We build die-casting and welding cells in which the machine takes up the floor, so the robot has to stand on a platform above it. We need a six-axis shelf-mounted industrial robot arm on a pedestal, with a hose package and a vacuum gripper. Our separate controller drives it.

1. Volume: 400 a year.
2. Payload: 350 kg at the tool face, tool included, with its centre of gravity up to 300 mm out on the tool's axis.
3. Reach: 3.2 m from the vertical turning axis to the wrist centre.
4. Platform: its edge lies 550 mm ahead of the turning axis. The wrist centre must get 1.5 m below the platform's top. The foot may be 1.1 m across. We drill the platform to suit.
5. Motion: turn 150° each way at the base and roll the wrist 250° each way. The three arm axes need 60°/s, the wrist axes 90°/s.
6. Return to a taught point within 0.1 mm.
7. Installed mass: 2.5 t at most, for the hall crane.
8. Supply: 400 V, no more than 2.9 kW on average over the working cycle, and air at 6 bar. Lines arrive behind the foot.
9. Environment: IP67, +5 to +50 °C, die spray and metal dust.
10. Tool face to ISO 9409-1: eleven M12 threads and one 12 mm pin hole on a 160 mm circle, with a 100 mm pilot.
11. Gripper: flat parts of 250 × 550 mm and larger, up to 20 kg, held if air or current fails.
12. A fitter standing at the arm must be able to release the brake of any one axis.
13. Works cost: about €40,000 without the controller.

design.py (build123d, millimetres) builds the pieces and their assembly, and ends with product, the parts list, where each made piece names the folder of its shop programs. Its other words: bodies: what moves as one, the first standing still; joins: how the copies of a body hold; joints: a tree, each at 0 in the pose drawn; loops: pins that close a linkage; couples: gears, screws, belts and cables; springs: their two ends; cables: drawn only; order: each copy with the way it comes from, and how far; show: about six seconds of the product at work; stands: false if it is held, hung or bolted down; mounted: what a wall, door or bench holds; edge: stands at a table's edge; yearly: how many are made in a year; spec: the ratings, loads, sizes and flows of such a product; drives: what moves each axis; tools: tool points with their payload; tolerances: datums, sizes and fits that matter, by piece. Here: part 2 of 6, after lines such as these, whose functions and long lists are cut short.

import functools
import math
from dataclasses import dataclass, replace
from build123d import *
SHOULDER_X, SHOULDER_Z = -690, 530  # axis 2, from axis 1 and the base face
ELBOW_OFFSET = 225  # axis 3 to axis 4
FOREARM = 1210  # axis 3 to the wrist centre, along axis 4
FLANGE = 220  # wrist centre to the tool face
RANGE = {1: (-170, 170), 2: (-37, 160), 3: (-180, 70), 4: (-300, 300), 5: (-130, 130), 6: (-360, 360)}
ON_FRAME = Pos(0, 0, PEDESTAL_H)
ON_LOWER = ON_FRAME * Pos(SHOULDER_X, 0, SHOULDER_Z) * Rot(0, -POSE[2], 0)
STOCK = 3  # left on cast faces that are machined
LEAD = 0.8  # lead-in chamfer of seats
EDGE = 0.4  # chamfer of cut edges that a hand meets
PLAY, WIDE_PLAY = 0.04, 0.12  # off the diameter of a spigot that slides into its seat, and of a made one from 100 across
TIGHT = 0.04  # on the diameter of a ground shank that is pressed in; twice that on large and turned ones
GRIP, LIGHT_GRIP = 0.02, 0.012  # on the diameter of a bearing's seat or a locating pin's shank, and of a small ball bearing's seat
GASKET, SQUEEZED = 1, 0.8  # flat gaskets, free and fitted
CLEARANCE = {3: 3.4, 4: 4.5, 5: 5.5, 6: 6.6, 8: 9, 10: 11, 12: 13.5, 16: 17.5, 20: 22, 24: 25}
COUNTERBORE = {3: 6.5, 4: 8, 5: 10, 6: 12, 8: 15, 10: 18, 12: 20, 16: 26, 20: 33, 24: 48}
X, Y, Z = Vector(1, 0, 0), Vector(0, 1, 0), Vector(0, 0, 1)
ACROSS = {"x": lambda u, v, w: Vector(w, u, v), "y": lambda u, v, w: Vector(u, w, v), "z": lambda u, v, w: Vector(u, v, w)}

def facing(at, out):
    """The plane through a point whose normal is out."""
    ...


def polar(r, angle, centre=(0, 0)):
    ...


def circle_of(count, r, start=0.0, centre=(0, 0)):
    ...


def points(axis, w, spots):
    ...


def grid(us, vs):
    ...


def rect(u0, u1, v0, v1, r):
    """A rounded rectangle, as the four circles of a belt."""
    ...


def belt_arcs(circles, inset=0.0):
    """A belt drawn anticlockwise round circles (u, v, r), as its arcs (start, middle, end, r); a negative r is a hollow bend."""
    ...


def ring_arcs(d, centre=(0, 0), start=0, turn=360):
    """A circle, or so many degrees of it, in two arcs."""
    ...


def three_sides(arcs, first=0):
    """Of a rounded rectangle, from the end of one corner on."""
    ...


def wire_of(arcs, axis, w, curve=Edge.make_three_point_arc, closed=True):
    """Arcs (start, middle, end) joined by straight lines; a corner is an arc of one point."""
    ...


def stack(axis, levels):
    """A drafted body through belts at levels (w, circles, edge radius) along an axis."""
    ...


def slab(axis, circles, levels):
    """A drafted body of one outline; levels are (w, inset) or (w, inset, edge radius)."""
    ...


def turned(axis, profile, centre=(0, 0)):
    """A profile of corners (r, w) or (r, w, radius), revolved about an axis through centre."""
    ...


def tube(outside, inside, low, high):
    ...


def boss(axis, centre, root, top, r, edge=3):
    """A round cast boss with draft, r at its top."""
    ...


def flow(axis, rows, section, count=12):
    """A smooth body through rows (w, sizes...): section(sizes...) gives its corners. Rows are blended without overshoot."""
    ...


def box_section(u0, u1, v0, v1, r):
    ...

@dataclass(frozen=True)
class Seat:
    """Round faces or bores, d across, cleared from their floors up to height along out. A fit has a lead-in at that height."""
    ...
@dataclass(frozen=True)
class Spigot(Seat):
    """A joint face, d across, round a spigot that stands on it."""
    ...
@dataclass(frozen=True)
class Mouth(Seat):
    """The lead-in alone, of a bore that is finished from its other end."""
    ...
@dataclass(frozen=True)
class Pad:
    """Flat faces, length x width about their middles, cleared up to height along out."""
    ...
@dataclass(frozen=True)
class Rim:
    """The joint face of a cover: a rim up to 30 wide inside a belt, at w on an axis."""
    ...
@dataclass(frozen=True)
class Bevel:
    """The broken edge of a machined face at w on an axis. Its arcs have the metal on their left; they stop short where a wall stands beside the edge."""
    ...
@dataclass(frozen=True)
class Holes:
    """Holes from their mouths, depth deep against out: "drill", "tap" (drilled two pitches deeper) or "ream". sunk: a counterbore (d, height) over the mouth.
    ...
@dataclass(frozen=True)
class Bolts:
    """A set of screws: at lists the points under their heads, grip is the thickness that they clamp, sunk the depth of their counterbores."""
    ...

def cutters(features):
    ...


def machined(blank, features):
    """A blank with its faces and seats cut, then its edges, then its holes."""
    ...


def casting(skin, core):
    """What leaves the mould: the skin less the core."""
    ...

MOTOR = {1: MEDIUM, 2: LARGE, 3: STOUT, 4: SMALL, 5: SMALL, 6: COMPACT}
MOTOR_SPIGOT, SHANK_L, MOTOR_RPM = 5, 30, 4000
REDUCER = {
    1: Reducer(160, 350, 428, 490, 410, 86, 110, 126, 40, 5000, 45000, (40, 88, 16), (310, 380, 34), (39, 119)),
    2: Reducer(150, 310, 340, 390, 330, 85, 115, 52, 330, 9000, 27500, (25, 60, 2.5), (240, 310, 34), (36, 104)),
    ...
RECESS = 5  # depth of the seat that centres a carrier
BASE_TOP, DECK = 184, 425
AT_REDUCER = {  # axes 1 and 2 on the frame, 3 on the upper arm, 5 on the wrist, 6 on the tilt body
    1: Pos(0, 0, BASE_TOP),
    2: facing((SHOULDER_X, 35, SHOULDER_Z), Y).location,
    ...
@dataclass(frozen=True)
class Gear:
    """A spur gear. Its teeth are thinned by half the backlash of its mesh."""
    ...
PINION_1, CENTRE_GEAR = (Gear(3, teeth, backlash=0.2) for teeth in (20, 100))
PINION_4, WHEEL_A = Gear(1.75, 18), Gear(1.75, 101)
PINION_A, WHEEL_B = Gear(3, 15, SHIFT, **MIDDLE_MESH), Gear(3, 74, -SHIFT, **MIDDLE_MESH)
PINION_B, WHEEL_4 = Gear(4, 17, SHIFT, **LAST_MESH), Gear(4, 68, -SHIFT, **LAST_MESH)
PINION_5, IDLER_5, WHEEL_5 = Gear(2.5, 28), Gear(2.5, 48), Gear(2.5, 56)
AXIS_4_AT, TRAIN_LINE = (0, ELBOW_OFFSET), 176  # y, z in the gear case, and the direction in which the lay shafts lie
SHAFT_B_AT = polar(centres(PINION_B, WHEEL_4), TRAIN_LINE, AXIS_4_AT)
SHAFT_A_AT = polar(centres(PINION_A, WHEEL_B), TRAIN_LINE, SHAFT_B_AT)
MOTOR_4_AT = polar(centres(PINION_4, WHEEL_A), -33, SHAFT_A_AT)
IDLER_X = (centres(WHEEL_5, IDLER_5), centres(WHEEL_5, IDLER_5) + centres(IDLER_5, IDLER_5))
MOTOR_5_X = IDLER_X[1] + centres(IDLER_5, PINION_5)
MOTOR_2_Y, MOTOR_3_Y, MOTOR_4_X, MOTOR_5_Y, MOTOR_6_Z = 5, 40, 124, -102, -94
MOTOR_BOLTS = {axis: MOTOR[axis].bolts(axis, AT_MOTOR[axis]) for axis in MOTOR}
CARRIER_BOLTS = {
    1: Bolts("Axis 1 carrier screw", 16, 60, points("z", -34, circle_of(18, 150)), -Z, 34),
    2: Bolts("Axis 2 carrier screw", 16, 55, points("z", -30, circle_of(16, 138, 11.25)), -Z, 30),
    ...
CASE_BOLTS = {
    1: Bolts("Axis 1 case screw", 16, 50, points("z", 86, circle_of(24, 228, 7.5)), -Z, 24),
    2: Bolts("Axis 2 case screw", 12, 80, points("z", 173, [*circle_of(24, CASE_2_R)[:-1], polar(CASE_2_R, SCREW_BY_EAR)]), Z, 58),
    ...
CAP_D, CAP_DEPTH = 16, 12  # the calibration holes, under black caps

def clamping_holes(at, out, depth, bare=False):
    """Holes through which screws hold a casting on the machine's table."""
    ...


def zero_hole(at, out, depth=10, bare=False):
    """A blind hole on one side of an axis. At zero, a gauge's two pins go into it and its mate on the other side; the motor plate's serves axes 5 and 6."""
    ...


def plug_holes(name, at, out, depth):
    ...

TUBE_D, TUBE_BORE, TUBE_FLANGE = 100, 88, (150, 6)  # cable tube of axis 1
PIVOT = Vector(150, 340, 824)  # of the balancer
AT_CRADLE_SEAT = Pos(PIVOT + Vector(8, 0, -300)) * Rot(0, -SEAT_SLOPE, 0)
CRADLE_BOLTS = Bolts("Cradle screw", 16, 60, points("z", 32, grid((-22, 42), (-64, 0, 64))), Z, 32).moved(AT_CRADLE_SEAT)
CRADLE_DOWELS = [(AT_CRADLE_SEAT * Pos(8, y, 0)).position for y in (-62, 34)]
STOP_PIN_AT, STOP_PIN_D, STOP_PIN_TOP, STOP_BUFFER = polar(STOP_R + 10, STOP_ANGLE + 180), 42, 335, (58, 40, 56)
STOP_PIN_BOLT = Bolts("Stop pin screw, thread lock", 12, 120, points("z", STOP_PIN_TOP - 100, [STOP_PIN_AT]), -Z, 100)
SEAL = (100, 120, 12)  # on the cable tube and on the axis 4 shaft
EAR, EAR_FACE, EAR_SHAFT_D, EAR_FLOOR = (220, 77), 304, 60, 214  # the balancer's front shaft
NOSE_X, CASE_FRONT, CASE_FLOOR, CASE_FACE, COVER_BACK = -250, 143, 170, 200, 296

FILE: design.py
HOUSING_ROWS = [  # x, y0, y1, z0, z1, corner
    (NOSE_X + 8, -112, 112, 113, 337, 108), (-180, -120, 120, 104, 348, 88), (-40, -122, 124, 100, 356, 60), (CASE_FRONT + 8, -130, 128, 96, 364, 50)]
HOUSING_ROOM = [(-180, -104, 104, 120, 332, 72), (-40, -106, 108, 116, 340, 44), (116, -113, 111, 113, 347, 36)]
EGG = [(-12, 220, 178), (-278, 252, 143)]
ELBOW_R = 187
MOTOR_4_PAD = rect(*(middle + side * 66 for middle in MOTOR_4_AT for side in (-1, 1)), 14)
FRONT_BEARING, FRONT_BEARING_X = (130, 180, 32), -232  # 32926
REAR_BEARING, REAR_BEARING_X = (110, 150, 25), 128  # 32922
FRONT_SEAL = (150, 180, 13)
BEARING_A, BEARING_B = (25, 52, 15), (35, 72, 17)  # NJ205, NJ207
LAY_SEATS = {name: (at, d, width) for name, at, (_, d, width) in (("First", SHAFT_A_AT, BEARING_A), ("Second", SHAFT_B_AT, BEARING_B))}
COVER_SEAT = 270  # the mouth of the cover's bearing seats
# The cover carries the lay shafts' outer bearings, so it lies metal on metal, on a film of anaerobic flange sealant. Its screws, at 24 N m and 15 kN each,
# hold 31 kN by friction, against 14.5 kN at the axis' peak torque; the pins only place it.


def along_belt(circles, inset, count, start=0.0):
    """Points evenly spaced round a belt."""
    path = wire_of(belt_arcs(circles, inset), "z", 0)
    return [(round(p.X), round(p.Y)) for p in (path.position_at((k + start) / count) for k in range(count))]


GEAR_COVER_BOLTS = Bolts("Gear cover screw", 8, 35, points("x", CASE_FACE + 22, along_belt(EGG, 9.5, 14, 0.5)), X, 22, sunk=70)
GEAR_COVER_DOWELS = points("x", CASE_FACE, along_belt(EGG, 10.5, 14)[3::6])
STUDS = points("x", COVER_BACK, [(-229, 305), (-114, 305)])
RAIL_Z, RAIL_SHEET = 380, 5
RAIL_BOLTS = Bolts("Rail screw, thread lock", 10, 20, points("z", RAIL_Z + RAIL_SHEET, grid((-170, -30), (-66, -6))), Z, RAIL_SHEET)
HOUSING_PLUGS = plug_holes("Axis 3 oil plugs", points("y", MOTOR_3_Y, [polar(106, -15), polar(106, -75)]), -Y, 49)
HOUSING_CAP = Vector(-12, 46, -160)
COVER_PLUG = plug_holes("Axis 4 drain plug", points("x", COVER_BACK - 12, [(10, 82)]), X, 24)
COVER_FILLER = plug_holes("Axis 4 fill and level plug", points("x", COVER_BACK + 2, [(-102, 262)]), X, 16)
DRUM_THREADS = Holes("Bracket threads", points("y", 54, [polar(166, angle) for angle in (228, 248, 283, 313)]), -Y, 8, 12, "tap", bare=True)
LUG_CROWN, LUG_FLAT = Vector(-226, 184, 88), Vector(-199, 184, 124)  # on the stop lug: its round end, and a cast flat in its flank
HOUSING_CLAMPING = clamping_holes([LUG_CROWN, LUG_FLAT], -X, 48)
CLAMP_POST = Vector(-180, -84, 108)


@functools.cache
def arm_housing_skin():
    nose_ring = turned("x", [(0, NOSE_X - STOCK), (109, NOSE_X - STOCK, 3), (111, NOSE_X + 30), (0, NOSE_X + 30)], AXIS_4_AT)
    gear_case = slab("x", EGG, [(CASE_FRONT, 8, 12), (CASE_FACE + STOCK, 0)])
    drum = turned("y", [(0, MOTOR_3_Y - STOCK), (126, MOTOR_3_Y - STOCK, 4), (ELBOW_R - 3, 78, 14), (ELBOW_R, 176, 3), (0, 176)]) - Solid.make_box(300, 11.5, 100, Plane((-150, MOTOR_3_Y - 10, 76)))
    web = slab("y", [(0, 0, 180), (-120, 205, 40), (-212, 150, 36)], [(104, 5, 4), (146, 0, 6)])
    stop_lug = slab("y", [(*polar(224, 157), 21), (*polar(224, 141), 21)], [(130, 0), (192, 2, 3)])
    calibration_lug = slab("y", [(*polar(160, -62), 20), (*polar(214, -62), 13)], [(72, 2, 3), (158, 0, 3)])
    motor_pad = slab("x", MOTOR_4_PAD, [(MOTOR_4_X - STOCK, 1), (CASE_FRONT + 14, 0)])
    bosses = [*(boss("z", (p.X, p.Y), 320, RAIL_Z + STOCK, 14) for p in RAIL_BOLTS.at), boss("y", (HOUSING_CAP.X, HOUSING_CAP.Z), 76, HOUSING_CAP.Y - 1, 17), boss("z", (CLAMP_POST.X, CLAMP_POST.Y), 160, CLAMP_POST.Z, 17)]
    bosses += [boss("y", (p.X, p.Z), 80, p.Y, 11, 2) for p in DRUM_THREADS.at]
    with BuildPart() as skin:
        add([flow("x", HOUSING_ROWS, box_section, 8), nose_ring, gear_case, drum, web])
        add([stop_lug, calibration_lug, motor_pad, *bosses])
    return skin.part


@functools.cache
def arm_housing_core():
    with BuildPart() as core:
        add(turned("x", [(0, NOSE_X - 50), (87, NOSE_X - 50), (87, -203), (80, -203), (80, -186), (92, -176, 8), (70, -100), (70, 131), (72, 131), (72, 180), (0, 180)], AXIS_4_AT))
        add(flow("x", HOUSING_ROOM, box_section, 6) - turned("y", [(0, 34), (132, 34, 4), (170, 76, 6), (170, 200), (0, 200)]))
        add(slab("x", EGG, [(CASE_FLOOR + 1, 22, 4), (CASE_FACE + 50, 20)]))
        add(turned("y", [(0, -10), (50, -10), (50, 85 + RECESS + 1), (155, 85 + RECESS + 1, 3), (156, 148), (175, 148), (176, 230), (0, 230)]))
        add(slab("x", rect(LUG_FLAT.Y - 10, LUG_FLAT.Y + 20, LUG_FLAT.Z - 10, LUG_FLAT.Z + 20, 6), [(LUG_FLAT.X - 30, -1.5), (LUG_FLAT.X, 0, 1)]))
    return core.part


ARM_HOUSING_CUTS = [
    Seat("Nose face", points("x", NOSE_X, [AXIS_4_AT]), -X, 240, 8),
    Seat("Front bearing seat", points("x", FRONT_BEARING_X + FRONT_BEARING[2], [AXIS_4_AT]), -X, FRONT_BEARING[1], FRONT_BEARING_X + FRONT_BEARING[2] - NOSE_X, fit=True),
    Pad("Motor 4 face", points("x", MOTOR_4_X, [MOTOR_4_AT]), -X, 146, 146, 6),
    Seat("Motor 4 seat", points("x", MOTOR_4_X + 8, [MOTOR_4_AT]), -X, MOTOR[4].pilot, 8, fit=True),
    MOTOR_BOLTS[4].tapped(),
    Rim("Gear cover face", "x", CASE_FACE, X, EGG),
    Seat("Pinion way", points("x", MOTOR_4_X + 6, [MOTOR_4_AT]), X, 40, 44),
    Seat("Lock nut room", points("x", REAR_BEARING_X + REAR_BEARING[2], [AXIS_4_AT]), X, 166, 22),
    Seat("Rear bearing seat", points("x", REAR_BEARING_X, [AXIS_4_AT]), X, REAR_BEARING[1], REAR_BEARING[2], fit=True),
    *(cut for at, d, width in LAY_SEATS.values() for cut in (
        Seat("Bearing face", points("x", CASE_FLOOR, [at]), X, d + 12, 4),
        Seat("Lay shaft bearing seat", points("x", CASE_FLOOR - width, [at]), X, d, width, fit=True),
        Seat("Bearing relief", points("x", CASE_FLOOR - width - 1.5, [at]), X, d - 8, 2))),
    GEAR_COVER_BOLTS.tapped(),
    Holes("Cover dowel holes", GEAR_COVER_DOWELS, X, 10, 15, "ream"),
    Pad("Motor 3 face", [Vector(0, MOTOR_3_Y, -48)], -Y, 264, 168, 6),
    Pad("Motor 3 face under the gear case", [Vector(0, MOTOR_3_Y, 46)], -Y, 252, 64, 6),
    Seat("Motor 3 seat", [Y * (MOTOR_3_Y + 8)], -Y, MOTOR[3].pilot, 8, fit=True),
    MOTOR_BOLTS[3].tapped(),
    HOUSING_PLUGS,
    Holes("Calibration hole", [HOUSING_CAP], -Y, CAP_D, CAP_DEPTH + 2, "ream", sunk=(40, 4)),
    zero_hole(*points("y", 72, [polar(208, -62)]), -Y, bare=True),
    zero_hole((NOSE_X + 14, 114.5, ELBOW_OFFSET), Y, bare=True),
    DRUM_THREADS,
    Holes("Clamp post thread", [CLAMP_POST], -Z, 10, 18, "tap"),
    Seat("Axis 3 face", [Y * (85 + RECESS)], Y, 302, 6),
    Seat("Axis 3 reducer seat", [Y * 85], Y, REDUCER[3].carrier, RECESS, fit=True),
    CARRIER_BOLTS[3].moved(AT_REDUCER[3]).tapped(),
    Seat("Rail bosses", [p - Z * RAIL_SHEET for p in RAIL_BOLTS.at], Z, 40, 6),
    RAIL_BOLTS.tapped(),
    HOUSING_CLAMPING,
    Bevel("Nose face", "x", NOSE_X, -X, ring_arcs(218.4, AXIS_4_AT)),
    Bevel("Motor 4 face", "x", MOTOR_4_X, -X, three_sides(belt_arcs(MOTOR_4_PAD, 0.9), 1), closed=False),
]


def make_arm_housing():
    return machined(casting(arm_housing_skin, arm_housing_core), ARM_HOUSING_CUTS)


@functools.cache
def gear_cover_skin():
    with BuildPart() as skin:
        add(slab("x", EGG, [(CASE_FACE - STOCK, 0), (258, 8, 30), (COVER_BACK, 50, 14)]))
        add(boss("x", (COVER_PLUG.at[0].Y, COVER_PLUG.at[0].Z), 240, COVER_PLUG.at[0].X + 1, 19))
        add(boss("x", (COVER_FILLER.at[0].Y, COVER_FILLER.at[0].Z), COVER_BACK - 4, COVER_FILLER.at[0].X + 2, 17, 2))
        add(boss("x", AXIS_4_AT, COVER_BACK - 4, COVER_BACK + 8, 87, 2))
    return skin.part


@functools.cache
def gear_cover_core():
    with BuildPart() as core:
        add(slab("x", EGG, [(CASE_FACE - 10, 20.5), (256, 22, 20), (COVER_BACK - 11, 54, 6)]))
        add([boss("x", (p.Y, p.Z), COVER_BACK, 272, 12) for p in STUDS] + [boss("x", (COVER_PLUG.at[0].Y, COVER_PLUG.at[0].Z - 6), COVER_BACK, 264, 22)], mode=Mode.SUBTRACT)
        add([boss("x", at, COVER_BACK, COVER_SEAT - STOCK, d / 2 + 13) for at, d, _ in LAY_SEATS.values()], mode=Mode.SUBTRACT)
        add(turned("x", [(0, 270), (55, 270), (53, COVER_BACK + 20), (0, COVER_BACK + 20)], AXIS_4_AT))
    return core.part


GEAR_COVER_CUTS = [
    Rim("Joint face", "x", CASE_FACE, -X, EGG),
    *(cut for at, d, width in LAY_SEATS.values() for cut in (
        Seat("Bearing face", points("x", COVER_SEAT, [at]), -X, d + 32, 6),
        Seat("Lay shaft bearing seat", points("x", COVER_SEAT + width + 0.3, [at]), -X, d, width + 0.3, fit=True),
        Seat("Bearing relief", points("x", COVER_SEAT + width + 1.5, [at]), -X, d - 8, 2))),
    Holes("Dowel holes", GEAR_COVER_DOWELS, -X, 10, 16, "ream"),
    Seat("Seal face", points("x", COVER_BACK + 5, [AXIS_4_AT]), X, 190, 8),
    Seat("Seal seat", points("x", COVER_BACK + 5 - SEAL[2] - 0.5, [AXIS_4_AT]), X, SEAL[1], SEAL[2] + 0.5, fit=True),
    Bevel("Seal face", "x", COVER_BACK + 5, X, ring_arcs(174.2, AXIS_4_AT)),
    GEAR_COVER_BOLTS.clearance(depth=25, bare=True),
    COVER_FILLER,
    Holes("Stud threads", [p - X for p in STUDS], X, 10, 16, "tap", sunk=(38, 4)),
    COVER_PLUG,
]


def make_gear_cover():
    return machined(casting(gear_cover_skin, gear_cover_core), GEAR_COVER_CUTS)


# ---------------------------------------------------------------- forearm tube, wrist housing and its covers
WRIST_BACK, TUBE_BACK, TUBE_R, WRIST_FLANGE_R = 548, 930, 103, 135
WRIST_SPIGOT, SHAFT_FLANGE, SKIRT = 180, 194, 28
OVAL, OVAL_FACE = [(765, 0, 47), (845, 0, 47)], -106
WRIST_BOLTS = Bolts("Wrist screw", 12, 45, points("x", WRIST_BACK + 20, circle_of(16, 121, 11.25)), X, 20)
TUBE_BOLTS = Bolts("Forearm screw", 12, 35, points("x", TUBE_BACK + 15, circle_of(16, 87, 11.25)), X, 15)
OVAL_BOLTS = Bolts("Forearm cover screw, thread lock", 5, 10, points("y", OVAL_FACE - 2 - SQUEEZED, [(726, 0), (884, 0), (805, 39), (805, -39)]), -Y, 2 + SQUEEZED, standard="ISO7380")
WRIST_SIDE, FORK_GAP, FORK_FLOOR, CHEEK_EDGE = 142, 92, 122, 2
WRIST_COVER = [(-12, 0, 150), (430, -42, 58), (430, 42, 58)]
THROAT = [(-240, -240, 20), (330, -240, 20), (260, 0, -95), (330, 240, 20), (-240, 240, 20)]
NECK_ROWS = [(400, -132, 132, -112, 112, 40), (462, -130, 130, -116, 116, 70), (533, -122, 122, -122, 122, 119)]
NECK_ROOM = [(436, -109, 109, -97, 97, 40), (470, -108, 108, -100, 100, 58), (504, -100, 100, -100, 100, 90)]
WRIST_COVER_HOLES = [(x, s * z) for x, z in ((464, 74), (340, 100), (210, 115), (85, 129), (-45, 135), (-139, 58)) for s in (1, -1)]
WRIST_COVER_BOLTS = {s: Bolts(f"Wrist cover screw {side}", 8, 30, points("y", s * (WRIST_SIDE + 13 + SQUEEZED), WRIST_COVER_HOLES), Y * s, 13 + SQUEEZED, sunk=38) for side, s in (("left", -1), ("right", 1))}
WRIST_PLUGS = plug_holes("Axis 5 oil plugs", points("y", -191, [(100, 37), (100, -37)]), -Y, 10)
REDUCER_5_FACE = -AT_REDUCER[5].position.Y + REDUCER[5].front  # on a pad that thickens the cheek for its screws
SUPPORT_BEARING = (100, 140, 20)  # 61920
STUB_D, STUB_FOOT, STUB_FACE = 24, 38, FORK_FLOOR + 17
STUB_BOLTS = Bolts("Idler screw", 8, 55, points("y", -STUB_FACE - 29, grid(IDLER_X, [0])), -Y, 33)
WRIST_RING = Holes("Cable ring thread", [Vector(190, FORK_FLOOR, -70)], Y, 6, 13, "tap", sunk=(22, 6))
FOREARM_ZERO = zero_hole((TUBE_BACK - 16, TUBE_R, 0), Y)


@functools.cache
def forearm_skin():
    with BuildPart() as skin:
        add(turned("x", [(0, WRIST_BACK - 9), (94, WRIST_BACK - 9), (95, WRIST_BACK - STOCK), (WRIST_FLANGE_R, WRIST_BACK - STOCK), (WRIST_FLANGE_R - 1, WRIST_BACK + 20, 2), (TUBE_R + 2, WRIST_BACK + 20, 5),
                         (TUBE_R, 700), (TUBE_R, TUBE_BACK + SKIRT + STOCK, 2), (0, TUBE_BACK + SKIRT + STOCK)]))
        add(slab("y", OVAL, [(OVAL_FACE - STOCK, -2), (-80, -4)]))
    return skin.part


@functools.cache
def forearm_core():
    with BuildPart() as core:
        add(turned("x", [(0, WRIST_BACK - 60), (76, WRIST_BACK - 60), (76, WRIST_BACK + 14, 10), (TUBE_R - 13, WRIST_BACK + 50, 20), (TUBE_R - 13, TUBE_BACK - 34, 10), (60, TUBE_BACK - 32, 6), (60, TUBE_BACK + STOCK),
                         (SHAFT_FLANGE / 2 - STOCK, TUBE_BACK + STOCK), (SHAFT_FLANGE / 2 - STOCK, TUBE_BACK + 80), (0, TUBE_BACK + 80)]))
        add(slab("y", OVAL, [(-150, 17), (-60, 17)]))
    return core.part


FOREARM_CUTS = [
    Spigot("Wrist face and spigot", [X * WRIST_BACK], -X, 290, 14, spigot=WRIST_SPIGOT - WIDE_PLAY, tall=6),
    Seat("Skirt face", [X * (TUBE_BACK + SKIRT)], X, 220, 8),
    Seat("Shaft seat", [X * TUBE_BACK], X, SHAFT_FLANGE, SKIRT, fit=True),
    TUBE_BOLTS.tapped(),
    WRIST_BOLTS.clearance(depth=24),
    FOREARM_ZERO,
    Rim("Cover face", "y", OVAL_FACE, -Y, OVAL),
    Bevel("Cover face", "y", OVAL_FACE, -Y, belt_arcs(OVAL, -2.2)),
    OVAL_BOLTS.tapped(),
]


def make_forearm_tube():
    return machined(casting(forearm_skin, forearm_core), FOREARM_CUTS)


@functools.cache
def wrist_skin():
    with BuildPart() as skin:
        add(slab("y", WRIST_COVER, [(-WRIST_SIDE - STOCK, 0), (-60, -9, 200), (60, -9, 200), (WRIST_SIDE + STOCK, 0)]))
        add(flow("x", NECK_ROWS, box_section, 6))
        add(turned("x", [(0, 510), (WRIST_FLANGE_R - 2, 510, 5), (WRIST_FLANGE_R, WRIST_BACK + STOCK), (0, WRIST_BACK + STOCK)]))
        add(slab("y", THROAT, [(-FORK_GAP, 0, 14), (FORK_GAP, 0, 14)]), mode=Mode.SUBTRACT)
        add([turned("y", [(0, -104), (38, -104, 6), (38, 104, 6), (0, 104)], (162, z)) for z in (-152, 152)], mode=Mode.SUBTRACT)  # room for the tool flange at both ends of axis 5
        cheeks = [face for face in skin.faces().filter_by(Plane.XZ) if abs(abs(face.center().Y) - FORK_GAP) < 0.01]
        fillet([face.edges().sort_by(SortBy.LENGTH)[-1] for face in cheeks], CHEEK_EDGE)
    return skin.part


@functools.cache
def wrist_core():
    with BuildPart() as core:
        add(slab("y", [(232, 0, 48), (290, -62, 32), (424, -50, 34), (424, 50, 34), (290, 62, 32)], [(-90, 0, 8), (104, 0, 8)]))
        add(flow("x", NECK_ROOM, box_section, 5))
        add(slab("y", rect(MOTOR_5_X - 80, MOTOR_5_X + 84, -83, 83, 24), [(MOTOR_5_Y + STOCK, 0, 4), (WRIST_SIDE + 40, 0)]))
        add(slab("x", rect(52, 104, -22, 22, 10), [(MOTOR_5_X + 70, 0), (MOTOR_5_X + 160, 0, 8)]))
        add(slab("y", rect(MOTOR_5_X + 50, MOTOR_5_X + 117, -40, 40, 14), [(56, 0, 6), (WRIST_SIDE + 39, 0)]))  # a hand reaches motor 5's plug here
        add(turned("x", [(0, 400), (72, 400), (88, 460, 20), (86, 508, 10), (80, 518), (80, WRIST_BACK + 50), (0, WRIST_BACK + 50)]))
        add(slab("y", WRIST_COVER, [(-WRIST_SIDE - 40, 20), (-FORK_FLOOR - STOCK, 22, 3)]))
        add([boss("y", (p.X, p.Z), 6 - FORK_FLOOR, -FORK_FLOOR - 13, 11) for p in MOTOR_BOLTS[5].at], mode=Mode.SUBTRACT)  # keep the motor's threads out of the oil
        add(boss("y", (0, 0), 3 - FORK_FLOOR, -REDUCER_5_FACE - STOCK, REDUCER[5].flange / 2, 1), mode=Mode.SUBTRACT)
        add([boss("y", (x, 0), 5 - FORK_FLOOR, -STUB_FACE - 2.5, STUB_FOOT / 2 + 2, 1) for x in IDLER_X], mode=Mode.SUBTRACT)
        add(slab("y", WRIST_COVER, [(FORK_FLOOR + STOCK - 1, 22, 3), (WRIST_SIDE + 40, 20)]))
        add(turned("y", [(0, -140), (85, -140), (85, -70), (60, -70), (60, 140), (0, 140)]))
    return core.part


WRIST_CUTS = [
    Seat("Forearm face", [X * WRIST_BACK], X, 290, 8),
    Seat("Forearm seat", [X * (WRIST_BACK - 8)], X, WRIST_SPIGOT, 8, fit=True),
    WRIST_BOLTS.tapped(),
    *(Rim("Cover face", "y", s * WRIST_SIDE, Y * s, WRIST_COVER) for s in (-1, 1)),
    Seat("Reducer face", [Y * -REDUCER_5_FACE], -Y, REDUCER[5].flange + 4, 21),
    Seat("Reducer seat", [Y * (2 - FORK_GAP)], -Y, REDUCER[5].body, REDUCER_5_FACE - FORK_GAP + 2, fit=True),
    Seat("Idler faces", points("y", -STUB_FACE, grid(IDLER_X, [0])), -Y, STUB_FOOT + 12, 5),
    Seat("Idler seats", points("y", 4 - STUB_FACE, grid(IDLER_X, [0])), -Y, STUB_D, 4, fit=True),
    Seat("Motor 5 seat", points("y", MOTOR_5_Y + STOCK + 1, [(MOTOR_5_X, 0)]), -Y, MOTOR[5].pilot, 27, fit=True),  # in one set-up with the idlers' seats
    CASE_BOLTS[5].moved(AT_REDUCER[5]).tapped(),
    STUB_BOLTS.tapped(),
    Seat("Bearing face", [Y * FORK_FLOOR], Y, 184, 6),
    Seat("Support bearing seat", [Y * (FORK_FLOOR - SUPPORT_BEARING[2] - 5)], Y, SUPPORT_BEARING[1], SUPPORT_BEARING[2] + 5, fit=True),
    Pad("Motor 5 face", points("y", MOTOR_5_Y, [(MOTOR_5_X, 0)]), Y, 132, 132, 6),
    Mouth("Motor 5 seat", points("y", MOTOR_5_Y, [(MOTOR_5_X, 0)]), Y, MOTOR[5].pilot, 0),
    MOTOR_BOLTS[5].tapped(),
    WRIST_RING,
    zero_hole((WRIST_COVER[0][0], 108, -154), -Z),
    *(bolts.tapped() for bolts in WRIST_COVER_BOLTS.values()),
    Bevel("Forearm face", "x", WRIST_BACK, X, ring_arcs(2 * WRIST_FLANGE_R - 0.3)),
    *(Bevel("Cover face", "y", s * WRIST_SIDE, Y * s, belt_arcs(WRIST_COVER, -0.3)) for s in (-1, 1)),
]


def make_wrist_housing():
    return machined(casting(wrist_skin, wrist_core), WRIST_CUTS)


@functools.cache
def wrist_cover_skin(crown=-192):
    return slab("y", WRIST_COVER, [(crown, 44, 10), (-158, 2, 10), (STOCK - WRIST_SIDE, 0)])


@functools.cache
def wrist_cover_core(crown=-192):
    return slab("y", WRIST_COVER, [(crown + 8, 47, 5), (-157, 22.5, 6), (10 - WRIST_SIDE, 21)])


cable_cover_skin, cable_cover_core = (functools.partial(body, -180) for body in (wrist_cover_skin, wrist_cover_core))


CABLE_COVER_CUTS = [Rim("Joint face", "y", -WRIST_SIDE, Y, WRIST_COVER), WRIST_COVER_BOLTS[-1].moved(Pos(Y * SQUEEZED)).clearance(depth=16, bare=True)]
WRIST_GEAR_COVER_CUTS = [*CABLE_COVER_CUTS, WRIST_PLUGS]


def make_wrist_gear_cover():
    return machined(casting(wrist_cover_skin, wrist_cover_core), WRIST_GEAR_COVER_CUTS)


def make_wrist_cable_cover():
    return machined(casting(cable_cover_skin, cable_cover_core), CABLE_COVER_CUTS)


# ---------------------------------------------------------------- tilt body
TILT_SIDE, TILT_ROOM, TILT_NOSE_R = 84, 56, 88
TRUNNION_SPIGOT, TRUNNION_BORE, PLATE_SPIGOT = 100, 56, 146
TRUNNION_BOLTS = Bolts("Trunnion screw", 8, 45, points("y", TILT_SIDE + 32, circle_of(6, 39)), Y, 32, sunk=12)


@functools.cache
def tilt_skin():
    with BuildPart() as skin:
        add(flow("z", [(-70, -80, 80, -80, 80, 60), (-30, -76, 76, -78, 78, 36), (70, -70, 70, -74, 74, 32), (108, -68, 68, -70, 70, 34)], box_section, 7))
        add(slab("z", rect(-68, 68, -70, 70, 34), [(100, 0.5), (121, 4, 12)]))
        add(turned("z", [(0, MOTOR_6_Z - STOCK), (TILT_NOSE_R, MOTOR_6_Z - STOCK), (TILT_NOSE_R, -62, 8), (66, -44), (0, -44)]))
        add(turned("y", [(0, -TILT_SIDE - RECESS - 2), (81, -TILT_SIDE - RECESS - 2, 2), (84, -40), (0, -40)]))
        add(turned("y", [(0, 40), (66, 40), (63, TILT_SIDE + RECESS + 2, 2), (0, TILT_SIDE + RECESS + 2)]))
    return skin.part


@functools.cache
def tilt_core():
    with BuildPart() as core:
        add(slab("z", rect(-TILT_ROOM, TILT_ROOM, -TILT_ROOM, TILT_ROOM, 24), [(-150, 0), (108, 0, 4)]))
        add(turned("y", [(0, 40), (TRUNNION_BORE / 2, 40), (TRUNNION_BORE / 2, 140), (0, 140)]))
    return core.part


TILT_CUTS = [
    Seat("Nose face", [Z * MOTOR_6_Z], -Z, 196, 8),
    Seat("Motor plate seat", [Z * (MOTOR_6_Z + 5)], -Z, PLATE_SPIGOT, 5, fit=True),
    CASE_BOLTS[6].moved(AT_REDUCER[6]).tapped(),
    Seat("Axis 5 face", [Y * (-TILT_SIDE - RECESS)], -Y, 180, 8),
    Seat("Axis 5 reducer seat", [Y * -TILT_SIDE], -Y, REDUCER[5].carrier, RECESS, fit=True),
    CARRIER_BOLTS[5].moved(AT_REDUCER[5]).tapped(),
    Seat("Trunnion face", [Y * (TILT_SIDE + RECESS)], Y, 146, 8),
    Seat("Trunnion seat", [Y * TILT_SIDE], Y, TRUNNION_SPIGOT, RECESS, fit=True),
    TRUNNION_BOLTS.tapped(),
]


def make_tilt_body():
    return machined(casting(tilt_skin, tilt_core), TILT_CUTS)


# ---------------------------------------------------------------- balancer housing and its cradle (origin on the pivot, z to the rear for the housing and up for the cradle)
EAR_PIN = (ON_FRAME.inverse() * ON_LOWER * Pos(EAR[0], PIVOT.Y, EAR[1])).position
ROD_REACH = (PIVOT - EAR_PIN).length
ON_BALANCER = ON_FRAME * Pos(PIVOT) * Rot(0, math.degrees(math.atan2(PIVOT.X - EAR_PIN.X, PIVOT.Z - EAR_PIN.Z)), 0)
POT_R, POT_WALL, POT_FLANGE_R = 173, 13, 197
POT_FRONT, POT_JOINT, POT_BACK, SPRING_FLOOR = -512, 72, 630, -488
POT_SPIGOT, GUIDE_RING_D, REAR_COVER_SPIGOT = 332, 100, 150
PIVOT_BEARING, PIVOT_BOSS, PIVOT_FLOOR = (50, 90, 28), 198, 169.5  # BS2-2210-2RS; the housing has 0.5 of end play each way
POT_BOLTS = Bolts("Balancer screw", 12, 35, points("z", POT_JOINT + 17, circle_of(20, 186, 9)), Z, 17)
REAR_COVER_BOLTS = Bolts("Balancer cover screw, thread lock", 10, 25, points("z", POT_BACK + 10, circle_of(10, 90)), Z, 10)
CLAMP_RING_BOLTS = Bolts("Clamp ring screw", 6, 30, points("z", POT_FRONT - 16, circle_of(6, 64)), -Z, 16)
CRADLE_GAP, CRADLE_SIDE, PIVOT_PIN_D = 204, 250, 70
PIVOT_BOLTS = {s: Bolts(f"Pivot screw {side}, thread lock", 8, 20, points("y", s * (CRADLE_SIDE + 5), circle_of(4, 47, 45)), Y * s, 5, sunk=10) for side, s in (("left", -1), ("right", 1))}
LIFTING_Z, LIFTING_TOP = (-194, 368), -POT_R - 22
# Two nested springs of 51CrV4, hot-coiled with ground ends, shot-peened and preset; two such packs lie in a row. The rod pulls 17 kN with the arm upright,
# 42 kN (9500 N m) with it level and 61 kN at the end of axis 2; the wire then sees 800 MPa. The inner ones are left-handed, and all are drawn as tubes
OUTER_SPRING = {"wire": 34, "outer": 308, "active_coils": 5.6, "free_length": 618}
INNER_SPRING = {"wire": 26, "outer": 230, "active_coils": 7.3, "free_length": 575}
SEAT_STEP, SEAT_TOP = 12, 32
OUTER_GUIDE, INNER_GUIDE = (spring["outer"] / 2 - spring["wire"] - 1.2 for spring in (OUTER_SPRING, INNER_SPRING))
FRONT_VENTS = Holes("Vents", points("z", SPRING_FLOOR + SEAT_STEP, circle_of(4, 108, 45)), Z, 9, 30 + SEAT_STEP)
POT_DRAIN = Holes("Drain", [Vector(POT_R, 0, SPRING_FLOOR + 22)], X, 9, 20)  # at the lowest point
REAR_CLAMPING = clamping_holes(points("z", POT_BACK, circle_of(4, 130, 45)), Z, 28, bare=True)
POT_PAD = Holes("Bracket thread", [Vector(104, -158, -112)], -Y, 8, 12, "tap")

def lifting_boss(z):
    return slab("x", [(0, z - 14, 17), (0, z + 14, 17)], [(LIFTING_TOP, 1, 3), (8 - POT_R, -2)])


def spring_seat(floor):
    """Corners (r, z) from the inside out: the inner spring's spigot and its step."""
    step, top = floor + SEAT_STEP, floor + SEAT_TOP
    return [(INNER_GUIDE - 20, floor, 3), (INNER_GUIDE - 14, top, 3), (INNER_GUIDE - 0.8, top, 4), (INNER_GUIDE, step), (OUTER_GUIDE - 0.5, step, 2), (OUTER_GUIDE, floor)]


@functools.cache
def front_pot_skin():
    with BuildPart() as skin:
        add(turned("z", [(0, POT_FRONT - STOCK), (84, POT_FRONT - STOCK), (86, POT_FRONT + 2), (POT_R, POT_FRONT + 6, 26), (POT_R, POT_JOINT - 68, 30), (POT_FLANGE_R, POT_JOINT - 30, 8), (POT_FLANGE_R + 1, POT_JOINT + STOCK), (0, POT_JOINT + STOCK)]))
        add([boss("y", (0, 0), s * 150, s * (PIVOT_BOSS + STOCK), 55) for s in (-1, 1)])
        add([lifting_boss(LIFTING_Z[0]), boss("y", (POT_PAD.at[0].X, POT_PAD.at[0].Z), -110, POT_PAD.at[0].Y, 12, 2)])
    return skin.part


@functools.cache
def front_pot_core():
    r = POT_R - POT_WALL
    return turned("z", [(0, POT_FRONT - 60), (44, POT_FRONT - 60), (44, SPRING_FLOOR), *spring_seat(SPRING_FLOOR), (r - 1, SPRING_FLOOR, 4), (r, SPRING_FLOOR + 50), (r, POT_JOINT + 70), (0, POT_JOINT + 70)])


FRONT_POT_CUTS = [
    Seat("Joint face", [Z * POT_JOINT], Z, 420, 8),
    Seat("Spigot seat", [Z * (POT_JOINT - 7)], Z, POT_SPIGOT, 7, fit=True),
    POT_BOLTS.tapped(),
    Seat("Front face", [Z * POT_FRONT], -Z, 190, 8),
    Seat("Guide ring seat", [Z * (SPRING_FLOOR + 1)], -Z, GUIDE_RING_D, SPRING_FLOOR + 1 - POT_FRONT, fit=True),
    CLAMP_RING_BOLTS.tapped(),
    FRONT_VENTS,
    POT_DRAIN,
    POT_PAD,
    *(cut for s in (-1, 1) for cut in (
        Seat("Pivot face", [Y * s * PIVOT_BOSS], Y * s, 120, 8),
        Seat("Pivot bearing seat", [Y * s * PIVOT_FLOOR], Y * s, PIVOT_BEARING[1], PIVOT_BOSS - PIVOT_FLOOR, fit=True),
        Seat("Bearing relief", [Y * s * (PIVOT_FLOOR - 1.5)], Y * s, 78, 2))),
    Holes("Lifting thread", [Vector(LIFTING_TOP, 0, LIFTING_Z[0])], -X, 12, 20, "tap"),
]


def make_balancer_front_housing():
    return machined(casting(front_pot_skin, front_pot_core), FRONT_POT_CUTS)


@functools.cache
def rear_pot_skin():
    with BuildPart() as skin:
        add(turned("z", [(0, POT_JOINT - 8), (POT_SPIGOT / 2 + 3, POT_JOINT - 8), (POT_SPIGOT / 2 + 4, POT_JOINT - STOCK), (POT_FLANGE_R + 1, POT_JOINT - STOCK), (POT_FLANGE_R, POT_JOINT + 17, 1), (POT_R, POT_JOINT + 17, 3),
                         (POT_R, POT_BACK - 34, 8), (POT_R - 22, POT_BACK - 9, 10), (112, POT_BACK - 4), (110, POT_BACK + STOCK), (0, POT_BACK + STOCK)]))
        add(lifting_boss(LIFTING_Z[1]))
        add(slab("y", rect(-10, 10, POT_JOINT + 6, POT_JOINT + 34, 8), [(4 - POT_R, -1), (4 - POT_FLANGE_R, 0, 3)]))  # a lug on the flange
    return skin.part


@functools.cache
def rear_pot_core():
    r = POT_R - POT_WALL
    return turned("z", [(0, POT_JOINT - 70), (r - 1, POT_JOINT - 70), (r - 1, POT_JOINT + 20), (r, POT_JOINT + 60), (r, POT_BACK - 40, 8), (r - 16, POT_BACK - 24, 8), (71, POT_BACK - 24), (71, POT_BACK + 60), (0, POT_BACK + 60)])


REAR_POT_CUTS = [
    Spigot("Joint face and spigot", [Z * POT_JOINT], -Z, 420, 14, spigot=POT_SPIGOT - WIDE_PLAY),
    Seat("Cover face", [Z * POT_BACK], Z, 240, 8),
    Seat("Cover seat", [Z * (POT_BACK - 25)], Z, REAR_COVER_SPIGOT, 25, fit=True),
    Bevel("Cover face", "z", POT_BACK, Z, ring_arcs(221.7)),
    REAR_COVER_BOLTS.tapped(),
    REAR_CLAMPING,
    Holes("Screw holes", [p - Z * POT_BOLTS.grip for p in POT_BOLTS.at], -Z, CLEARANCE[12], POT_BOLTS.grip + 1),
    Holes("Lifting thread", [Vector(LIFTING_TOP, 0, LIFTING_Z[1])], -X, 12, 20, "tap", bare=True),
]


def make_balancer_rear_housing():
    return machined(casting(rear_pot_skin, rear_pot_core), REAR_POT_CUTS)


CRADLE_ROWS = [  # z, x0, x1, y0, y1, corner
    (-345, -70, 83, -108, 108, 28), (-275, -68, 82, -116, 116, 28), (-190, -66, 78, -192, 192, 26), (-90, -65, 70, -240, 240, 22), (2, -64, 64, -246, 246, 18)]
ON_CRADLE = Pos(PIVOT)


def rod_line(angle):
    """From the lower arm's ear to the pivot, at an angle of axis 2."""
    return PIVOT - (Pos(SHOULDER_X, 0, SHOULDER_Z) * Rot(0, -angle, 0) * Pos(EAR[0], PIVOT.Y, EAR[1])).position


@functools.cache
def cradle_skin():
    with BuildPart() as skin:
        add(flow("z", CRADLE_ROWS, box_section, 12))
        add(turned("y", [(0, -CRADLE_SIDE - STOCK), (66, -CRADLE_SIDE - STOCK, 4), (69, -190), (69, 190), (66, CRADLE_SIDE + STOCK, 4), (0, CRADLE_SIDE + STOCK)]))
        add(Solid.make_box(600, 600, 200).moved(ON_CRADLE.inverse() * AT_CRADLE_SEAT * Pos(-300, -300, -200 - STOCK)), mode=Mode.SUBTRACT)
    return skin.part


@functools.cache
def cradle_core():
    with BuildPart() as core:
        add(slab("x", [(0, -24, CRADLE_GAP), (0, 100, CRADLE_GAP)], [(-130, 0), (130, 0)]))
        add(stack("z", [(CRADLE_BOLTS.grip, rect(-44, 60, -84, 84, 18), 3), (150, rect(-8, 92, -132, 132, 18), 0)]).moved(ON_CRADLE.inverse() * AT_CRADLE_SEAT))
        add(Solid.make_cylinder(POT_R + 5, 300, Plane((0, 0, 0), z_dir=-rod_line(RANGE[2][0]))) & Solid.make_box(100, 400, 200).moved(Pos(-130, -200, -300)))  # room for the housing at its steepest, but not for its bracket boss, which must go
        add(Seat("Driver room", [p - PIVOT for p in CRADLE_BOLTS.at[:3]], CRADLE_BOLTS.out, 26, 120).solids())
        add(turned("y", [(0, -300), (PIVOT_PIN_D / 2 - STOCK, -300), (PIVOT_PIN_D / 2 - STOCK, 300), (0, 300)]))
    return core.part


CRADLE_DOWEL_HOLES = Holes("Dowel holes", [p - PIVOT for p in CRADLE_DOWELS], -CRADLE_BOLTS.out, 16, 35, "ream")
CRADLE_CUTS = [
    Pad("Seat", [AT_CRADLE_SEAT.position - PIVOT], -CRADLE_BOLTS.out, 220, 270, 8, 32),
    CRADLE_DOWEL_HOLES,
    CRADLE_BOLTS.seen_from(ON_CRADLE).clearance(depth=36),
    *(cut for s in (-1, 1) for cut in (
        Seat("Eye face", [Y * s * CRADLE_SIDE], Y * s, 150, 8),
        Seat("Eye", [Y * s * (CRADLE_GAP - 2)], Y * s, PIVOT_PIN_D, CRADLE_SIDE - CRADLE_GAP + 2, fit=True),
        Bevel("Eye face", "y", s * CRADLE_SIDE, Y * s, ring_arcs(132)),
        PIVOT_BOLTS[s].tapped())),
]


def make_balancer_cradle():
    with BuildPart() as cradle:
        add(machined(casting(cradle_skin, cradle_core), CRADLE_CUTS))
        seat = cradle.faces().sort_by(Axis(PIVOT, CRADLE_BOLTS.out))[0]
        chamfer(seat.outer_wire().edges(), EDGE)
    return cradle.part


# ---------------------------------------------------------------- turned pieces
SMALLEST_BORED = 20  # narrower holes are only drilled


@dataclass(frozen=True)
class Turned:
    """A round piece along z from start: steps (diameter, up to z) outside and in its bore. Threads are (diameter, pitch, male, from, to)."""
    start: float
    outside: list
    bore: list = ()
    threads: list = ()
    gear: Gear = None  # on the largest step
    cuts: list = ()  # holes and key seats
    keyway: tuple = None  # the key that its bore takes
    circlip: tuple = None  # a groove near its upper end: (diameter, from, to, inside)

    @property
    def end(self):
        return self.outside[-1][1]

    def steps(self, inside=False):
        """(diameter, from, to) of each step."""
        steps = (self.bore or [(0, self.end)]) if inside else self.outside
        return [(d, z0, z1) for (d, z1), z0 in zip(steps, [self.start, *(z for _, z in steps)])]

    def contour(self, inside=False):
        """Corners (r, z) along rising z; corners that stand out by 2 or more are chamfered."""
        steps, way, corners = self.steps(inside), -1 if inside else 1, []
        for k, (d, z0, z1) in enumerate(steps):
            plain = d < SMALLEST_BORED if inside else self.gear and d == tip(self.gear)
            low, high = (not plain and (j not in range(len(steps)) or way * (d - steps[j][0]) >= 4) for j in (k - 1, k + 1))
            ramp = k and 0 < d - steps[k - 1][0] < 0.1  # from a sliding to a tight seat
            corners += [(d / 2 - way * LEAD, z0), (d / 2, z0 + LEAD)] if low else [(d / 2, z0 + 2 * ramp)]
            corners += [(d / 2, z1 - LEAD), (d / 2 - way * LEAD, z1)] if high else [(d / 2, z1)]
        return corners


KEY_A, KEY_B, KEY_4, KEY_5 = (10, 8, 18, 5), (14, 9, 24, 5.5), (28, 16, 52, 10), (8, 7, 18, 4)  # DIN 6885: width, height, length, depth in the shaft


def tip(gear):
    return round(gear.module * (gear.teeth + 2 + 2 * gear.shift), 2)


def key_seat(key, d, z):
    return Pad("Key seat", [Vector(d / 2 - key[3], 0, z)], X, key[0], key[2], key[3] + 1, key[0] / 2)


def keyway_top(key, d):
    return d / 2 + key[1] - key[3] + 0.3


def toothed(gear):
    """The outline of a gear with a tooth on +x: involute flanks, rounded into the root. A close mesh has two arcs to a flank."""
    module, teeth, angle = gear.module, gear.teeth, math.radians(gear.angle)
    pitch_r, tip_r = module * teeth / 2, tip(gear) / 2
    base_r, root_r = pitch_r * math.cos(angle), tip_r - 2.25 * module
    thick = module * (math.pi / 2 + 2 * gear.shift * math.tan(angle)) - gear.backlash / 2
    involute = lambda r: math.tan(a := math.acos(min(base_r / r, 1))) - a
    half = lambda r: math.degrees(thick / 2 / pitch_r + involute(pitch_r) - involute(r))
    fillet = (0.26 + 3.6 / teeth) * module * (1 - max(gear.shift, 0))
    low, step = max(root_r + fillet, base_r), 360 / teeth
    flank = [(r := low + (tip_r - low) * share, half(r)) for share in ((0, 0.16, 0.38, 0.68, 1) if gear.backlash < 0.1 else (0, 0.5, 1))]
    root = (root_r, min(half(low) + math.degrees(fillet / root_r), step / 2 - 0.02))
    rounding = (root_r + fillet / 3, half(low) + math.degrees(0.3 * fillet / root_r))
    arcs = []
    for k in range(teeth):
        rising, falling = ([polar(r, k * step + side * a) for r, a in (root, rounding, *flank)] for side in (-1, 1))
        tooth = [*rising, polar(tip_r, k * step), *falling[::-1]]
        arcs += [tooth[j:j + 3] for j in range(0, len(tooth) - 1, 2)]
    return Face(wire_of(arcs, "z", 0))


def revolved(sizes):
    """A turned piece, with its teeth, keyway and holes."""
    rim = sizes.gear and tip(sizes.gear) / 2
    with BuildPart() as piece:
        add(turned("z", [*((r - 2.4 * sizes.gear.module if r == rim else r, z) for r, z in sizes.contour()), *sizes.contour(inside=True)[::-1]]))
        if sizes.keyway:
            with Locations((0, 0, sizes.start)):
                Box(keyway_top(sizes.keyway, sizes.bore[0][0]), sizes.keyway[0], sizes.end - sizes.start, align=(Align.MIN, Align.CENTER, Align.MIN), mode=Mode.SUBTRACT)
        if sizes.circlip:
            d, low, high, inside = sizes.circlip
            add(tube(d, 0, low, high) if inside else tube(d + 4, d, low, high), mode=Mode.SUBTRACT)
        if sizes.cuts:
            add(cutters(sizes.cuts), mode=Mode.SUBTRACT)
        if sizes.gear:
            _, low, high = max(sizes.steps())
            teeth = Face(toothed(sizes.gear).outer_wire(), [Wire.make_circle(rim - 2.4 * sizes.gear.module)])
            add(Solid.extrude(teeth, Z * (high - low)).moved(Pos(0, 0, low)))
    return piece.part


def along_z(axis, centre=(0, 0), sign=1):
    """The place of a turned piece whose z runs along an axis."""
    return facing(ACROSS[axis](*centre, 0), ACROSS[axis](0, 0, sign)).location


def pinion(motor, gear, neck, teeth_from, teeth_to):
    """z runs from the motor's flange. A key drives the shank, and a light press keeps it in."""
    return Turned(motor.nose - SHANK_L, [(motor.shank + GRIP, motor.nose), (neck, teeth_from), (tip(gear), teeth_to)], gear=gear, cuts=[key_seat(motor.key, motor.shank, motor.nose - SHANK_L / 2)])


# axis 1
CABLE_TUBE = Turned(BASE_TOP - TUBE_FLANGE[1], [(TUBE_FLANGE[0] + 2 * TIGHT, BASE_TOP), (TUBE_D, DECK + 5)], [(TUBE_BORE, DECK + 5)])
STOP_PIN = Turned(208, [(STOP_PIN_D - PLAY, STOP_PIN_TOP)], [(COUNTERBORE[12], STOP_PIN_BOLT.at[0].Z), (CLEARANCE[12], STOP_PIN_TOP)])
CENTRE_GEAR_Z = (351, 376)
AXIS_1_PINION = pinion(MOTOR[1], PINION_1, 32, DECK - CENTRE_GEAR_Z[1] - 2, DECK - CENTRE_GEAR_Z[0] + 1)


def make_cable_tube():
    return revolved(CABLE_TUBE)


def make_stop_pin():
    return revolved(STOP_PIN)


def make_axis_1_pinion():
    return revolved(AXIS_1_PINION)


# axis 4; z is the upper arm's x
SHAFT_FRONT, SHAFT_BORE, NUT_THREAD = TUBE_BACK - FOREARM, 72, (110, 2)
STAGE_1, STAGE_2, STAGE_3 = (176, 196), (239, 268), (176, 237)  # the wheels stand 5 off the cast floor
NUT_X = REAR_BEARING_X + REAR_BEARING[2]
KEY_X = {"A": sum(STAGE_1) / 2, "B": sum(STAGE_2) / 2 + 0.5, "4": sum(STAGE_3) / 2}
SEAT_D = {"A": 32, "B": 45, "4": 105, "5": 24}
AT_AXIS_4 = along_z("x", AXIS_4_AT)
LOCK_WASHER, TAB_SLOT = 1.75, Pad("Washer slot", [Vector(SEAL[0] / 2 + 0.1, 0, 196)], X, 14, 106, 6, 7)
AXIS_4_SHAFT = Turned(
    SHAFT_FRONT, [(SHAFT_FLANGE - WIDE_PLAY, SHAFT_FRONT + TUBE_BOLTS.grip), (FRONT_SEAL[0], FRONT_BEARING_X - 2), (143, FRONT_BEARING_X), (FRONT_BEARING[0] + 2 * GRIP, FRONT_BEARING_X + FRONT_BEARING[2] + 4),
                      (112, REAR_BEARING_X - 4), (REAR_BEARING[0], STAGE_3[0]), (SEAT_D["4"] + 2 * TIGHT, STAGE_3[1] + 1), (SEAL[0], COVER_BACK + 6)],
    [(SHAFT_BORE, COVER_BACK + 6)], [(*NUT_THREAD, True, STAGE_3[0], NUT_X - 3)],
    cuts=[key_seat(KEY_4, SEAT_D["4"], KEY_X["4"]), TAB_SLOT, TUBE_BOLTS.moved(Pos(-FOREARM, 0, ELBOW_OFFSET)).seen_from(AT_AXIS_4).clearance()])
AXIS_4_WHEEL = Turned(STAGE_3[0], [(tip(WHEEL_4), STAGE_3[1])], [(SEAT_D["4"], STAGE_3[1])], gear=WHEEL_4, keyway=KEY_4)
FIRST_SHAFT = Turned(
    CASE_FLOOR - BEARING_A[2], [(BEARING_A[0] + GRIP, CASE_FLOOR), (SEAT_D["A"] + TIGHT, STAGE_1[1]), (36, STAGE_2[0] - 1), (tip(PINION_A), STAGE_2[1]), (32, COVER_SEAT), (BEARING_A[0] + GRIP, COVER_SEAT + BEARING_A[2])],
    gear=PINION_A, cuts=[key_seat(KEY_A, SEAT_D["A"], KEY_X["A"])])
FIRST_WHEEL = Turned(STAGE_1[0], [(tip(WHEEL_A), STAGE_1[1])], [(SEAT_D["A"], STAGE_1[1])], gear=WHEEL_A, keyway=KEY_A)
SECOND_SHAFT = Turned(
    CASE_FLOOR - BEARING_B[2], [(BEARING_B[0] + GRIP, CASE_FLOOR), (44, STAGE_3[0] - 1), (tip(PINION_B), STAGE_2[0]), (SEAT_D["B"] + 2 * TIGHT, COVER_SEAT), (BEARING_B[0] + GRIP, COVER_SEAT + BEARING_B[2])],
    gear=PINION_B, cuts=[key_seat(KEY_B, SEAT_D["B"], KEY_X["B"])])
SECOND_WHEEL = Turned(STAGE_2[0], [(tip(WHEEL_B), STAGE_2[1])], [(SEAT_D["B"], STAGE_2[1])], gear=WHEEL_B, keyway=KEY_B)
AXIS_4_PINION = pinion(MOTOR[4], PINION_4, 26, STAGE_1[0] - 1 - MOTOR_4_X, STAGE_1[1] + 1 - MOTOR_4_X)
STUD_L = 66
STUD = Turned(-14, [(10, -4), (7.6, 0), (30, STUD_L)], [(0, STUD_L - 19), (6.8, STUD_L - 15), (8, STUD_L)], [(10, 1.5, True, -14, -4), (8, 1.25, False, STUD_L, STUD_L - 15)])


def make_axis_4_shaft():
    return revolved(AXIS_4_SHAFT)


def make_axis_4_wheel():
    return revolved(AXIS_4_WHEEL)


def make_first_shaft():
    return revolved(FIRST_SHAFT)


def make_first_wheel():
    return revolved(FIRST_WHEEL)


def make_second_shaft():
    return revolved(SECOND_SHAFT)


def make_second_wheel():
    return revolved(SECOND_WHEEL)


def make_axis_4_pinion():
    return revolved(AXIS_4_PINION)


def make_stud():
    return revolved(STUD)


# axis 5; z is the distance from the wrist's middle plane
TRAIN, IDLER_BEARING = (160, 176), (20, 47, 14)  # 6204
IDLER_BEARING_Z, SUPPORT_BEARING_Y = TRAIN[0] + 1, FORK_FLOOR - SUPPORT_BEARING[2] - 5
AXIS_5_PINION = pinion(MOTOR[5], PINION_5, 26, TRAIN[0] - 1 + MOTOR_5_Y, TRAIN[1] + 1 + MOTOR_5_Y)
CIRCLIP_Z = IDLER_BEARING_Z + IDLER_BEARING[2]
IDLER = Turned(TRAIN[0] - 1, [(tip(IDLER_5), TRAIN[1]), (62, CIRCLIP_Z + 5.5)], [(41, IDLER_BEARING_Z), (IDLER_BEARING[1] - LIGHT_GRIP, CIRCLIP_Z + 5.5)], gear=IDLER_5, circlip=(49.5, CIRCLIP_Z, CIRCLIP_Z + 1.85, True))
IDLER_STUB = Turned(STUB_FACE - 3.6, [(STUB_D - PLAY, STUB_FACE), (STUB_FOOT, TRAIN[0] - 4), (27, IDLER_BEARING_Z), (IDLER_BEARING[0] + LIGHT_GRIP, CIRCLIP_Z + 4)],
                    [(CLEARANCE[8], -STUB_BOLTS.at[0].Y), (COUNTERBORE[8], CIRCLIP_Z + 4)], circlip=(19, CIRCLIP_Z, CIRCLIP_Z + 1.3, False))
AXIS_5_WHEEL = Turned(TRAIN[0] - 2, [(50, TRAIN[0]), (tip(WHEEL_5), TRAIN[1] + 2)], [(SEAT_D["5"], TRAIN[1] + 2)], gear=WHEEL_5, keyway=KEY_5)
WHEEL_GROOVE = (22.9, AXIS_5_WHEEL.end, AXIS_5_WHEEL.end + 1.3)  # in the reducer's input shaft, for a circlip DIN 471 24 x 1.2
# The reducer alone sets axis 5 along its length: the support bearing's inner ring slides on the trunnion, 1 short of its collar.
TRUNNION = Turned(TILT_SIDE, [(TRUNNION_SPIGOT - PLAY, SUPPORT_BEARING_Y + SUPPORT_BEARING[2] + 1), (112, 128)], [(TRUNNION_BORE, 128)], cuts=[TRUNNION_BOLTS.seen_from(along_z("y")).clearance()])


def make_axis_5_pinion():
    return revolved(AXIS_5_PINION)


def make_idler():
    return revolved(IDLER)


def make_idler_stub():
    return revolved(IDLER_STUB)


def make_axis_5_wheel():
    return revolved(AXIS_5_WHEEL)


def make_trunnion():
    return revolved(TRUNNION)


# axis 6
CARRIER_6_Z = AT_REDUCER[6].position.Z
PLATE_UNDER = CARRIER_6_Z + REDUCER[6].back
MOTOR_PLATE = Turned(PLATE_UNDER, [(REDUCER[6].flange, MOTOR_6_Z), (PLATE_SPIGOT - WIDE_PLAY, MOTOR_6_Z + 4)], [(REDUCER[6].pilot, PLATE_UNDER + 9), (50, MOTOR_6_Z - 7), (MOTOR[6].pilot, MOTOR_6_Z), (137, MOTOR_6_Z + 4)],
                     cuts=[CASE_BOLTS[6].moved(AT_REDUCER[6]).clearance(start=20), MOTOR_BOLTS[6].tapped(16), zero_hole((REDUCER[6].flange / 2, 0, PLATE_UNDER + 11), X, 8)])
TOOL_HOLES = points("z", -FLANGE, circle_of(12, 80))  # ISO 9409-1-160-11-M12
TOOL_FLANGE = Turned(-FLANGE, [(200, CARRIER_6_Z), (140, CARRIER_6_Z + RECESS)], [(100, 7 - FLANGE), (0, CARRIER_6_Z), (REDUCER[6].carrier, CARRIER_6_Z + RECESS)],
                     cuts=[Holes("Tool threads", TOOL_HOLES[1:], -Z, 12, 30, "tap"), Holes("Tool pin hole", TOOL_HOLES[:1], -Z, 12, 14, "ream"), zero_hole((100, 0, 13 - FLANGE), X, 8), CARRIER_BOLTS[6].moved(AT_REDUCER[6]).clearance()])


def make_motor_plate():
    return revolved(MOTOR_PLATE)


def make_tool_flange():
    return revolved(TOOL_FLANGE)


# ---------------------------------------------------------------- inside the balancer; the rod's z runs from the middle of its eye
ON_ROD = ON_BALANCER * Pos(0, 0, -ROD_REACH)
ROD_D, GUIDE_BAR_D, HUB_D, PLATE_T, PLATE_D = 70, 45, 96, 12, 296
EYE_FACE, ROD_END, PISTON_FACE = 122, 1027, 1239
EYE_THREAD, PISTON_THREAD = (36, 2, 40), (64, 2, 70)  # diameter, pitch, length; both set with thread lock
EYE_BEARING, EYE_HALF = (60, 110, 34), 25  # BS2-2212-2RS, and half the eye's width
EYE_R, EYE_NECK, EYE_CORNER = 74, 68, 10
EYE_OUTLINE = [(0, 0, EYE_R), *rect(-EYE_NECK / 2, EYE_NECK / 2, 0, EYE_FACE + STOCK, EYE_CORNER)[1:3]]  # a pear, whose flanks lead the rod's pull from the thread into the ring
PISTON_BUSH, SLEEVE_BUSH, WIPER = (GUIDE_BAR_D, 50, 40), (ROD_D, 75, 70), (ROD_D, 80, 7)
PACK_L = (PISTON_FACE - ROD_REACH - SPRING_FLOOR) / 2 - PLATE_T
INNER_PACK_L = PACK_L - 2 * SEAT_STEP
SLEEVE_Z = SPRING_FLOOR + PACK_L + PLATE_T  # two plates lie back to back here
PLATE_H = PLATE_T + SEAT_TOP
ROD_ENDS = (EYE_FACE - EYE_THREAD[2], ROD_END + PISTON_THREAD[2])
BALANCER_ROD = Turned(ROD_ENDS[0], [(EYE_THREAD[0], EYE_FACE - 5), (33, EYE_FACE), (ROD_D - 0.06, ROD_END), (61, ROD_END + 5), (PISTON_THREAD[0], ROD_ENDS[1])], [(0, 746), (50, ROD_ENDS[1])],
                      [(*EYE_THREAD[:2], True, ROD_ENDS[0], EYE_FACE - 5), (*PISTON_THREAD[:2], True, ROD_ENDS[1], ROD_END + 5)])
PISTON_END = PISTON_FACE + PLATE_T + 7
PISTON_HUB = Turned(ROD_END, [(HUB_D - 4, PISTON_FACE - SEAT_TOP - 2), (HUB_D + 2 * TIGHT, PISTON_FACE + PLATE_T), (112, PISTON_END)], [(PISTON_THREAD[0], ROD_ENDS[1] + 4), (62, ROD_ENDS[1] + 10), (48, PISTON_END - PISTON_BUSH[2]), (PISTON_BUSH[1], PISTON_END)],
                    [(*PISTON_THREAD[:2], False, ROD_END, ROD_ENDS[1] + 4)])
SPRING_SLEEVE = Turned(-PLATE_H - 4, [(HUB_D - 4, -PLATE_H - 2), (HUB_D + 2 * TIGHT, PLATE_H), (112, PLATE_H + 7)], [(ROD_D + 2, -SLEEVE_BUSH[2] / 2), (SLEEVE_BUSH[1], PLATE_H + 7)])
REAR_COVER = Turned(POT_BACK - 24, [(REAR_COVER_SPIGOT - WIDE_PLAY, POT_BACK), (214, POT_BACK + 10), (140, POT_BACK + 15)], [(40, POT_BACK + 6), (0, POT_BACK + 15)], cuts=[REAR_COVER_BOLTS.clearance()])
GUIDE_BAR = Turned(95, [(GUIDE_BAR_D - 0.06, REAR_COVER.start), (40 + 1.5 * TIGHT, POT_BACK + 4)])
GUIDE_RING = Turned(POT_FRONT - 5, [(112, POT_FRONT), (GUIDE_RING_D - WIDE_PLAY, SPRING_FLOOR - 2)], [(ROD_D + 0.2, SPRING_FLOOR - 2)])
CLAMP_RING = Turned(POT_FRONT - 16, [(150, POT_FRONT)], [(WIPER[1], POT_FRONT - 16 + WIPER[2]), (ROD_D + 3, POT_FRONT - 5), (113, POT_FRONT)], cuts=[CLAMP_RING_BOLTS.clearance()])
PIVOT_PIN_HOLES = PIVOT_BOLTS[1].seen_from(along_z("y")).clearance()
